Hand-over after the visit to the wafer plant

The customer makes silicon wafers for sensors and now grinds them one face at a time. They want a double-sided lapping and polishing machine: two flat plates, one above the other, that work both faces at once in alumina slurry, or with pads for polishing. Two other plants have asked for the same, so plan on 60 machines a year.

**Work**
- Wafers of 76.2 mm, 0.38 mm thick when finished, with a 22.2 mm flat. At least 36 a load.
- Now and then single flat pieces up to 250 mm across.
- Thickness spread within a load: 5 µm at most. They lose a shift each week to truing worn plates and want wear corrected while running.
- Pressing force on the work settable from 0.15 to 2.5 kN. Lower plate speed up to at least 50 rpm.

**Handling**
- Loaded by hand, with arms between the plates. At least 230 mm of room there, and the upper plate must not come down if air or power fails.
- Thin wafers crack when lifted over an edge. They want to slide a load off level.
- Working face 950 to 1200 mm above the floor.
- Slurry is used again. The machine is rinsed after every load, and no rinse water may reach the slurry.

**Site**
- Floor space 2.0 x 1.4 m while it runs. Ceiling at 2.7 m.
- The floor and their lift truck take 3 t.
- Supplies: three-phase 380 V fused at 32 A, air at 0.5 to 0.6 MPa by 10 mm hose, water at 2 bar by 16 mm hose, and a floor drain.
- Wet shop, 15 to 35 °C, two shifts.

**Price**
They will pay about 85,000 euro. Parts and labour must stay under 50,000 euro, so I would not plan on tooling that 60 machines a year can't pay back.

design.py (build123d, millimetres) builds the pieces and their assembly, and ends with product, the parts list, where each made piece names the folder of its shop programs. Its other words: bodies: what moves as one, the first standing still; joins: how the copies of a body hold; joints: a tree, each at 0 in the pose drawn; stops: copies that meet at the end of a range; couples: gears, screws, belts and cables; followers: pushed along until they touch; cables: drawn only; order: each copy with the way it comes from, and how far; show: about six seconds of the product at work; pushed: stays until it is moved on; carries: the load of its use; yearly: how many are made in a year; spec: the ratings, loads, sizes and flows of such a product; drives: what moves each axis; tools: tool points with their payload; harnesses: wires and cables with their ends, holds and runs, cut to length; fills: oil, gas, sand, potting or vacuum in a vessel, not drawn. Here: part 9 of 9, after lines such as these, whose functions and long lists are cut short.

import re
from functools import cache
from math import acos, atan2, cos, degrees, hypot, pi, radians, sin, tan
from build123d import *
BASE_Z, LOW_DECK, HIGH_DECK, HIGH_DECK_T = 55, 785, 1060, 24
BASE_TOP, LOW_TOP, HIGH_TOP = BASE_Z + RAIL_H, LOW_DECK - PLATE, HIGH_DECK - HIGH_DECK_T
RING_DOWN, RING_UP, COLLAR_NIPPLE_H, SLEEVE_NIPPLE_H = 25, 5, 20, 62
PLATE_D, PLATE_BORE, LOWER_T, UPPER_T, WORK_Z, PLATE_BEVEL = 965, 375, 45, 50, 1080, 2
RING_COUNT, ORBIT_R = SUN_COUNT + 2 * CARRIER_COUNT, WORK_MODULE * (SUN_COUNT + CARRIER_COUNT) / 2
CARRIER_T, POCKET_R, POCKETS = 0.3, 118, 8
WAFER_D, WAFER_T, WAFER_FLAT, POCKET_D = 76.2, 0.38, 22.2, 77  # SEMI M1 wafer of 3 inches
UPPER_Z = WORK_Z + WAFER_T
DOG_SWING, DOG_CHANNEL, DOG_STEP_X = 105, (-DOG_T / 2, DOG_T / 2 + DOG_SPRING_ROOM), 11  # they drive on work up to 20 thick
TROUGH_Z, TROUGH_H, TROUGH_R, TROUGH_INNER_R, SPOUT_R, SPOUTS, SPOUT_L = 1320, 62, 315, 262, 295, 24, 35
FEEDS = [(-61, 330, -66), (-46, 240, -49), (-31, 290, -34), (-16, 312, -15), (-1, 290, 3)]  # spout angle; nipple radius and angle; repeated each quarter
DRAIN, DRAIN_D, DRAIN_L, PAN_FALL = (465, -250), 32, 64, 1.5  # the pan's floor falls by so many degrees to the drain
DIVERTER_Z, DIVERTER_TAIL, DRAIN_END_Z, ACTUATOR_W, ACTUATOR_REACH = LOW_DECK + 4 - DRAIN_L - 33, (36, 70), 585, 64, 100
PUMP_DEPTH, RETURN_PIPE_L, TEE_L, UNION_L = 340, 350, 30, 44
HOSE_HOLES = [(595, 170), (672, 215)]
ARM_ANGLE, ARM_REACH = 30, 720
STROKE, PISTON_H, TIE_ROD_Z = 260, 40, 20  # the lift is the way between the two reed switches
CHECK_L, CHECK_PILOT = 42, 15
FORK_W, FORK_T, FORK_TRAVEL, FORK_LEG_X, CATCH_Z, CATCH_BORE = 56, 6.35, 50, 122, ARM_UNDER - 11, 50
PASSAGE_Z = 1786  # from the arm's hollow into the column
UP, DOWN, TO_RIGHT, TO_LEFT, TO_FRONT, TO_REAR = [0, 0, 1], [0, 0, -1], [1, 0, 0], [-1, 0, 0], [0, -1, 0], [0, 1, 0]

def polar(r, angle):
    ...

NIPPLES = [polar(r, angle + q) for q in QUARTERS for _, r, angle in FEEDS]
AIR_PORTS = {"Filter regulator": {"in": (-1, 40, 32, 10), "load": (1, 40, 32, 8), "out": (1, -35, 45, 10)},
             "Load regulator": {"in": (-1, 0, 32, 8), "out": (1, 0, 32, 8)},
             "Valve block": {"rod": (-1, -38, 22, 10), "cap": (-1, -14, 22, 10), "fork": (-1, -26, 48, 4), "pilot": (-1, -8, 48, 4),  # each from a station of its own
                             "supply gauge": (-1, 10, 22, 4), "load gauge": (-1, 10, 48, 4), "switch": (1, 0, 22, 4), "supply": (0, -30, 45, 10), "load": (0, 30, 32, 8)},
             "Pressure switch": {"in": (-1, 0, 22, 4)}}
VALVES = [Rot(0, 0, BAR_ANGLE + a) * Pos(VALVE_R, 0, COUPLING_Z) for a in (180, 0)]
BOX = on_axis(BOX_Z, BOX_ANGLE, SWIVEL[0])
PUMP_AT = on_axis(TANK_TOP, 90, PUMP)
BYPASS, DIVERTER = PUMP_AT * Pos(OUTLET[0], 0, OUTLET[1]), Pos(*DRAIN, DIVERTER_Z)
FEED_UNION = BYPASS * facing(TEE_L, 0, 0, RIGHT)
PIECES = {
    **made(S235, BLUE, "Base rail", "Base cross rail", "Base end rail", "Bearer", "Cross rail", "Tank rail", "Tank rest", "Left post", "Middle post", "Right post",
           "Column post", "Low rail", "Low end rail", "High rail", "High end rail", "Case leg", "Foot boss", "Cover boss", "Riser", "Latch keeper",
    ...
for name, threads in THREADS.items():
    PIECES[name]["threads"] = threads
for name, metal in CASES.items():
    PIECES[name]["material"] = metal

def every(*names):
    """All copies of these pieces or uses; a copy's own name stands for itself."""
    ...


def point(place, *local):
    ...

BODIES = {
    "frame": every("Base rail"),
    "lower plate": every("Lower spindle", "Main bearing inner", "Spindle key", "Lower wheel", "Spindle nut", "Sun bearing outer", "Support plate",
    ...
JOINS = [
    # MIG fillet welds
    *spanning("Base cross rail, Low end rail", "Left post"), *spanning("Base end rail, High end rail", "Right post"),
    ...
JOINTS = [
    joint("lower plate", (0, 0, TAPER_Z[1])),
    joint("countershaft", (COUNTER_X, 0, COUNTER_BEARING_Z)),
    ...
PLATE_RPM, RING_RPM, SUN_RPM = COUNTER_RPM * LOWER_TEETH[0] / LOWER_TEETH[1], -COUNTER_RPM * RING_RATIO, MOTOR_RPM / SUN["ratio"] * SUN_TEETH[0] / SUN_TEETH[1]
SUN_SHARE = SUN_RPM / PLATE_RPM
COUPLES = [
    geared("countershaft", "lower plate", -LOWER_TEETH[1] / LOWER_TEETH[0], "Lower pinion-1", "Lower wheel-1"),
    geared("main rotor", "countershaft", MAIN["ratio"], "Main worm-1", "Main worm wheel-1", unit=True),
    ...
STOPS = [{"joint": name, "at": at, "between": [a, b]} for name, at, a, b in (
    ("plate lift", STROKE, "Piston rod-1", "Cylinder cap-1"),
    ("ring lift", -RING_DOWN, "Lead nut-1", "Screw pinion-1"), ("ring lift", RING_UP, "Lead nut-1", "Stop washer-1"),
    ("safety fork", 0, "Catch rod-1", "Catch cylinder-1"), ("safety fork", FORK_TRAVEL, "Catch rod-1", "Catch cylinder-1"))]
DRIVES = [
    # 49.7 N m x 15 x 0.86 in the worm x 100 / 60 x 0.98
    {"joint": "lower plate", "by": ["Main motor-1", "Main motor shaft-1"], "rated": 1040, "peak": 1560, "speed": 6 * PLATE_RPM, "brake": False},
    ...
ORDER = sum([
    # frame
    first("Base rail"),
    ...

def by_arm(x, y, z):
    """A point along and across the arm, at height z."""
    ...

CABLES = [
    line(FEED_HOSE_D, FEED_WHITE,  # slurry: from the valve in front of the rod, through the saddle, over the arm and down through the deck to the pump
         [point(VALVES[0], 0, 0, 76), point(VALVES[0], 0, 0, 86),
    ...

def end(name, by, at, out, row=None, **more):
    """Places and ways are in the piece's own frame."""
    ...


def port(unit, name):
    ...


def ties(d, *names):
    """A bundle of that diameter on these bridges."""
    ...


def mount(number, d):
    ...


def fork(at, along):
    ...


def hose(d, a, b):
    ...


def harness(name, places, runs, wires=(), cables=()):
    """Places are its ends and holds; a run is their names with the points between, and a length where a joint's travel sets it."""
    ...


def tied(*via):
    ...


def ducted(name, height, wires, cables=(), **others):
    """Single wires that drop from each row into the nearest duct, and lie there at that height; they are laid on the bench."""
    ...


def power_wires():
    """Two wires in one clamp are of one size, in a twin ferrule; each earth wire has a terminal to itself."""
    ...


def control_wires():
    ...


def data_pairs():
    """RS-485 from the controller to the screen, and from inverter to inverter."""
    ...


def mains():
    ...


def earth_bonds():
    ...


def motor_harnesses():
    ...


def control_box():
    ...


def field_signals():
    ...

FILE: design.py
def air_harnesses():
    """From the inlet through filter and regulators to the valves, and on to cylinders and gauges."""
    single = {"Air supply": (10, end("Air union", "fitting", (0, 0, -24), DOWN), [(880, 385, 488), (740, 385, 470), (640, 355, 440)], port("Filter regulator", "in")),
              "Air to valves": (10, port("Filter regulator", "out"), [(70, 415, 326)], port("Valve block", "supply")),
              "Air to load regulator": (8, port("Filter regulator", "load"), [], port("Load regulator", "in")),
              "Load air": (8, port("Load regulator", "out"), [], port("Valve block", "load")),
              "Air to switch": (4, port("Valve block", "switch"), [], port("Pressure switch", "in"))}
    users = {"rod": end("Check valve", "fitting", (0, 0, CHECK_L), UP), "cap": end("Air fitting", "fitting", (0, 0, 24), UP),
             "fork": end("Catch cylinder", "fitting", (0, 19, 22), UP), "pilot": end("Check valve", "fitting", (0, CHECK_PILOT, CHECK_L - 6), UP),
             "supply gauge": end("Gauge-1", "fitting", (0, 0, -40), DOWN), "load gauge": end("Gauge-2", "fitting", (0, 0, -40), DOWN)}
    places = {**users, **{f"{name} port": port("Valve block", name) for name in users}, "valves": fork((210, 398, 200), TO_RIGHT),
              **ties(20, "rear floor", "column air 1", "column air 2", "column air 3"), "column": fork(by_arm(ARM_REACH + 5, -14, 1690), UP),
              "arm top": mount(8, 13), "arm wall": mount(1, 4), "box": mount(4, 7)}
    runs = [[f"{name} port", "valves"] for name in users] + [
        tied("valves", "rear floor", "column air 1", "column air 2", "column air 3", by_arm(ARM_REACH + 12, -10, HIGH_DECK), "column"),
        ["column", *[by_arm(x, y, z) for x, y, z in ((722, -8, 1830), (690, -4, 1905), (610, 0, 1990), (439, -15, 2129), (293, -8, 2272), (171, 0, 2380))], "cap"],
        ["column", *[by_arm(x, y, z) for x, y, z in ((718, -20, 1835), (680, -25, 1882), (620, -20, 1890), (502, -4, 1872), (388, -6, 1846))], "arm top", "rod"], ["arm top", "pilot"],
        ["column", by_arm(680, -6, PASSAGE_Z), by_arm(620, -6, PASSAGE_Z), "arm wall", "fork"],
        ["column air 3", (668, 260, 975), (*HOSE_HOLES[1], HIGH_TOP), (*HOSE_HOLES[1], HIGH_DECK + 20), (720, 150, 1120), (810, 110, 1100),
         point(BOX, -12, -8, -70), point(BOX, -12, -8, 0), point(BOX, 60, 70, 70), "box", 255, "supply gauge"], ["box", 230, "load gauge"]]
    return [harness(name, {"from": a, "to": b}, [["from", *points, "to"]], cables=[hose(d, "from", "to")]) for name, (d, a, points, b) in single.items()] + [
        harness("Air to the arm", places, runs, cables=[hose(AIR_PORTS["Valve block"][name][3], f"{name} port", name) for name in users])]


HARNESSES = [ducted("Cabinet power", 25, power_wires()),
             ducted("Cabinet control", 46, control_wires(), data_pairs(), fan=end("Cabinet fan", "lead", (-60, -46, -12), TO_LEFT, after="Cabinet fan-1")),
             mains(), *earth_bonds(), *motor_harnesses(), control_box(), field_signals(), *air_harnesses()]

FLOWS = [*[{"of": "water", "bar": bar, "in": point(valve, 0, 0, 72), "out": point(valve, 0, 0, -32), "open": {name: 0}, "shut": {name: 90}, "bore": 5}
           for name, valve, bar in zip(("slurry valve", "rinse valve"), VALVES, (1, 3))],
         {"of": "water", "bar": 1, "in": point(PUMP_AT, 0, 0, 3 - PUMP_DEPTH), "out": point(FEED_UNION, 0, 0, UNION_L - 4)},
         {"of": "water", "bar": 0, "in": [*polar(SPOUT_R, FEEDS[0][0]), TROUGH_Z - 2], "out": [*NIPPLES[0], UPPER_Z + 10], "bore": 6},
         {"of": "water", "bar": 0, "in": [*DRAIN, LOW_DECK - 2], "out": [*DRAIN, DRAIN_END_Z + 5], "bore": 25, "open": {"drain valve": 0}, "shut": {"drain valve": 90}},
         {"of": "water", "bar": 0, "in": [*DRAIN, LOW_DECK - 2], "out": point(DIVERTER, 5 - DIVERTER_TAIL[1], 0, 0), "bore": 25,
          "open": {"drain valve": 90}, "shut": {"drain valve": 0}}]

product = {
    "name": "Double-sided lapping and polishing machine",
    "yearly": 60,
    "pieces": PIECES,
    "bodies": BODIES,
    "joins": JOINS,
    "joints": JOINTS,
    "stops": STOPS,
    "couples": COUPLES,
    "followers": [{"joint": "upper plate", "between": ["Drive dog-1", "Driver drum-1"], "pushed": True}],
    "drives": DRIVES,
    "tools": [{"on": "Lower plate-1", "at": [0, 0, WORK_Z], "payload_kg": 300}],
    "fills": [{"in": "Tank wall-1", "of": "water", "litres": 20}],
    "cables": CABLES,
    "harnesses": HARNESSES,
    "order": ORDER,
    "show": [
        {"move": {"plate lift": STROKE}, "seconds": 1.2},
        {"move": {"safety fork": FORK_TRAVEL, "ring lift": -RING_DOWN}, "seconds": 0.5},
        {"move": {"ring lift": 0}, "seconds": 0.4},
        {"move": {"lower plate": 180, "sun": 180 * SUN_SHARE}, "seconds": 1.2},
        {"move": {"safety fork": 0}, "seconds": 0.2},
        {"move": {"plate lift": 0}, "seconds": 1},
        {"move": {"dog 1": DOG_SWING, "dog 2": DOG_SWING}, "seconds": 0.3},
        {"move": {"lower plate": 900, "sun": 900 * SUN_SHARE, "driver": -270, "upper plate": -270, "pump": 3600, "stirrer": 1800}, "seconds": 2.2, "steady": True},
    ],
    "carries": [{"on": ["Lower plate-1"], "newtons": 3000}],
    "spec": {"grams": 2400000,
             "wafer": WAFER_D, "rpm": PLATE_RPM, "volts": 380, "watts": 10900, "bar": 6, "range_c": [15, 35],
             "wetted": every("Lower plate", "Upper plate", "Trough floor", "Pan floor", "Tank wall"), "meets": ["water", "alumina slurry"],
             "flows": FLOWS, "loads": [{"joint": drive["joint"], "newton_metres": drive["rated"]} for drive in DRIVES[:3]],
             "mates": [["Carrier-1", "wafer pocket 76.2", [ORBIT_R + POCKET_R, 0, WORK_Z], UP]]},
}
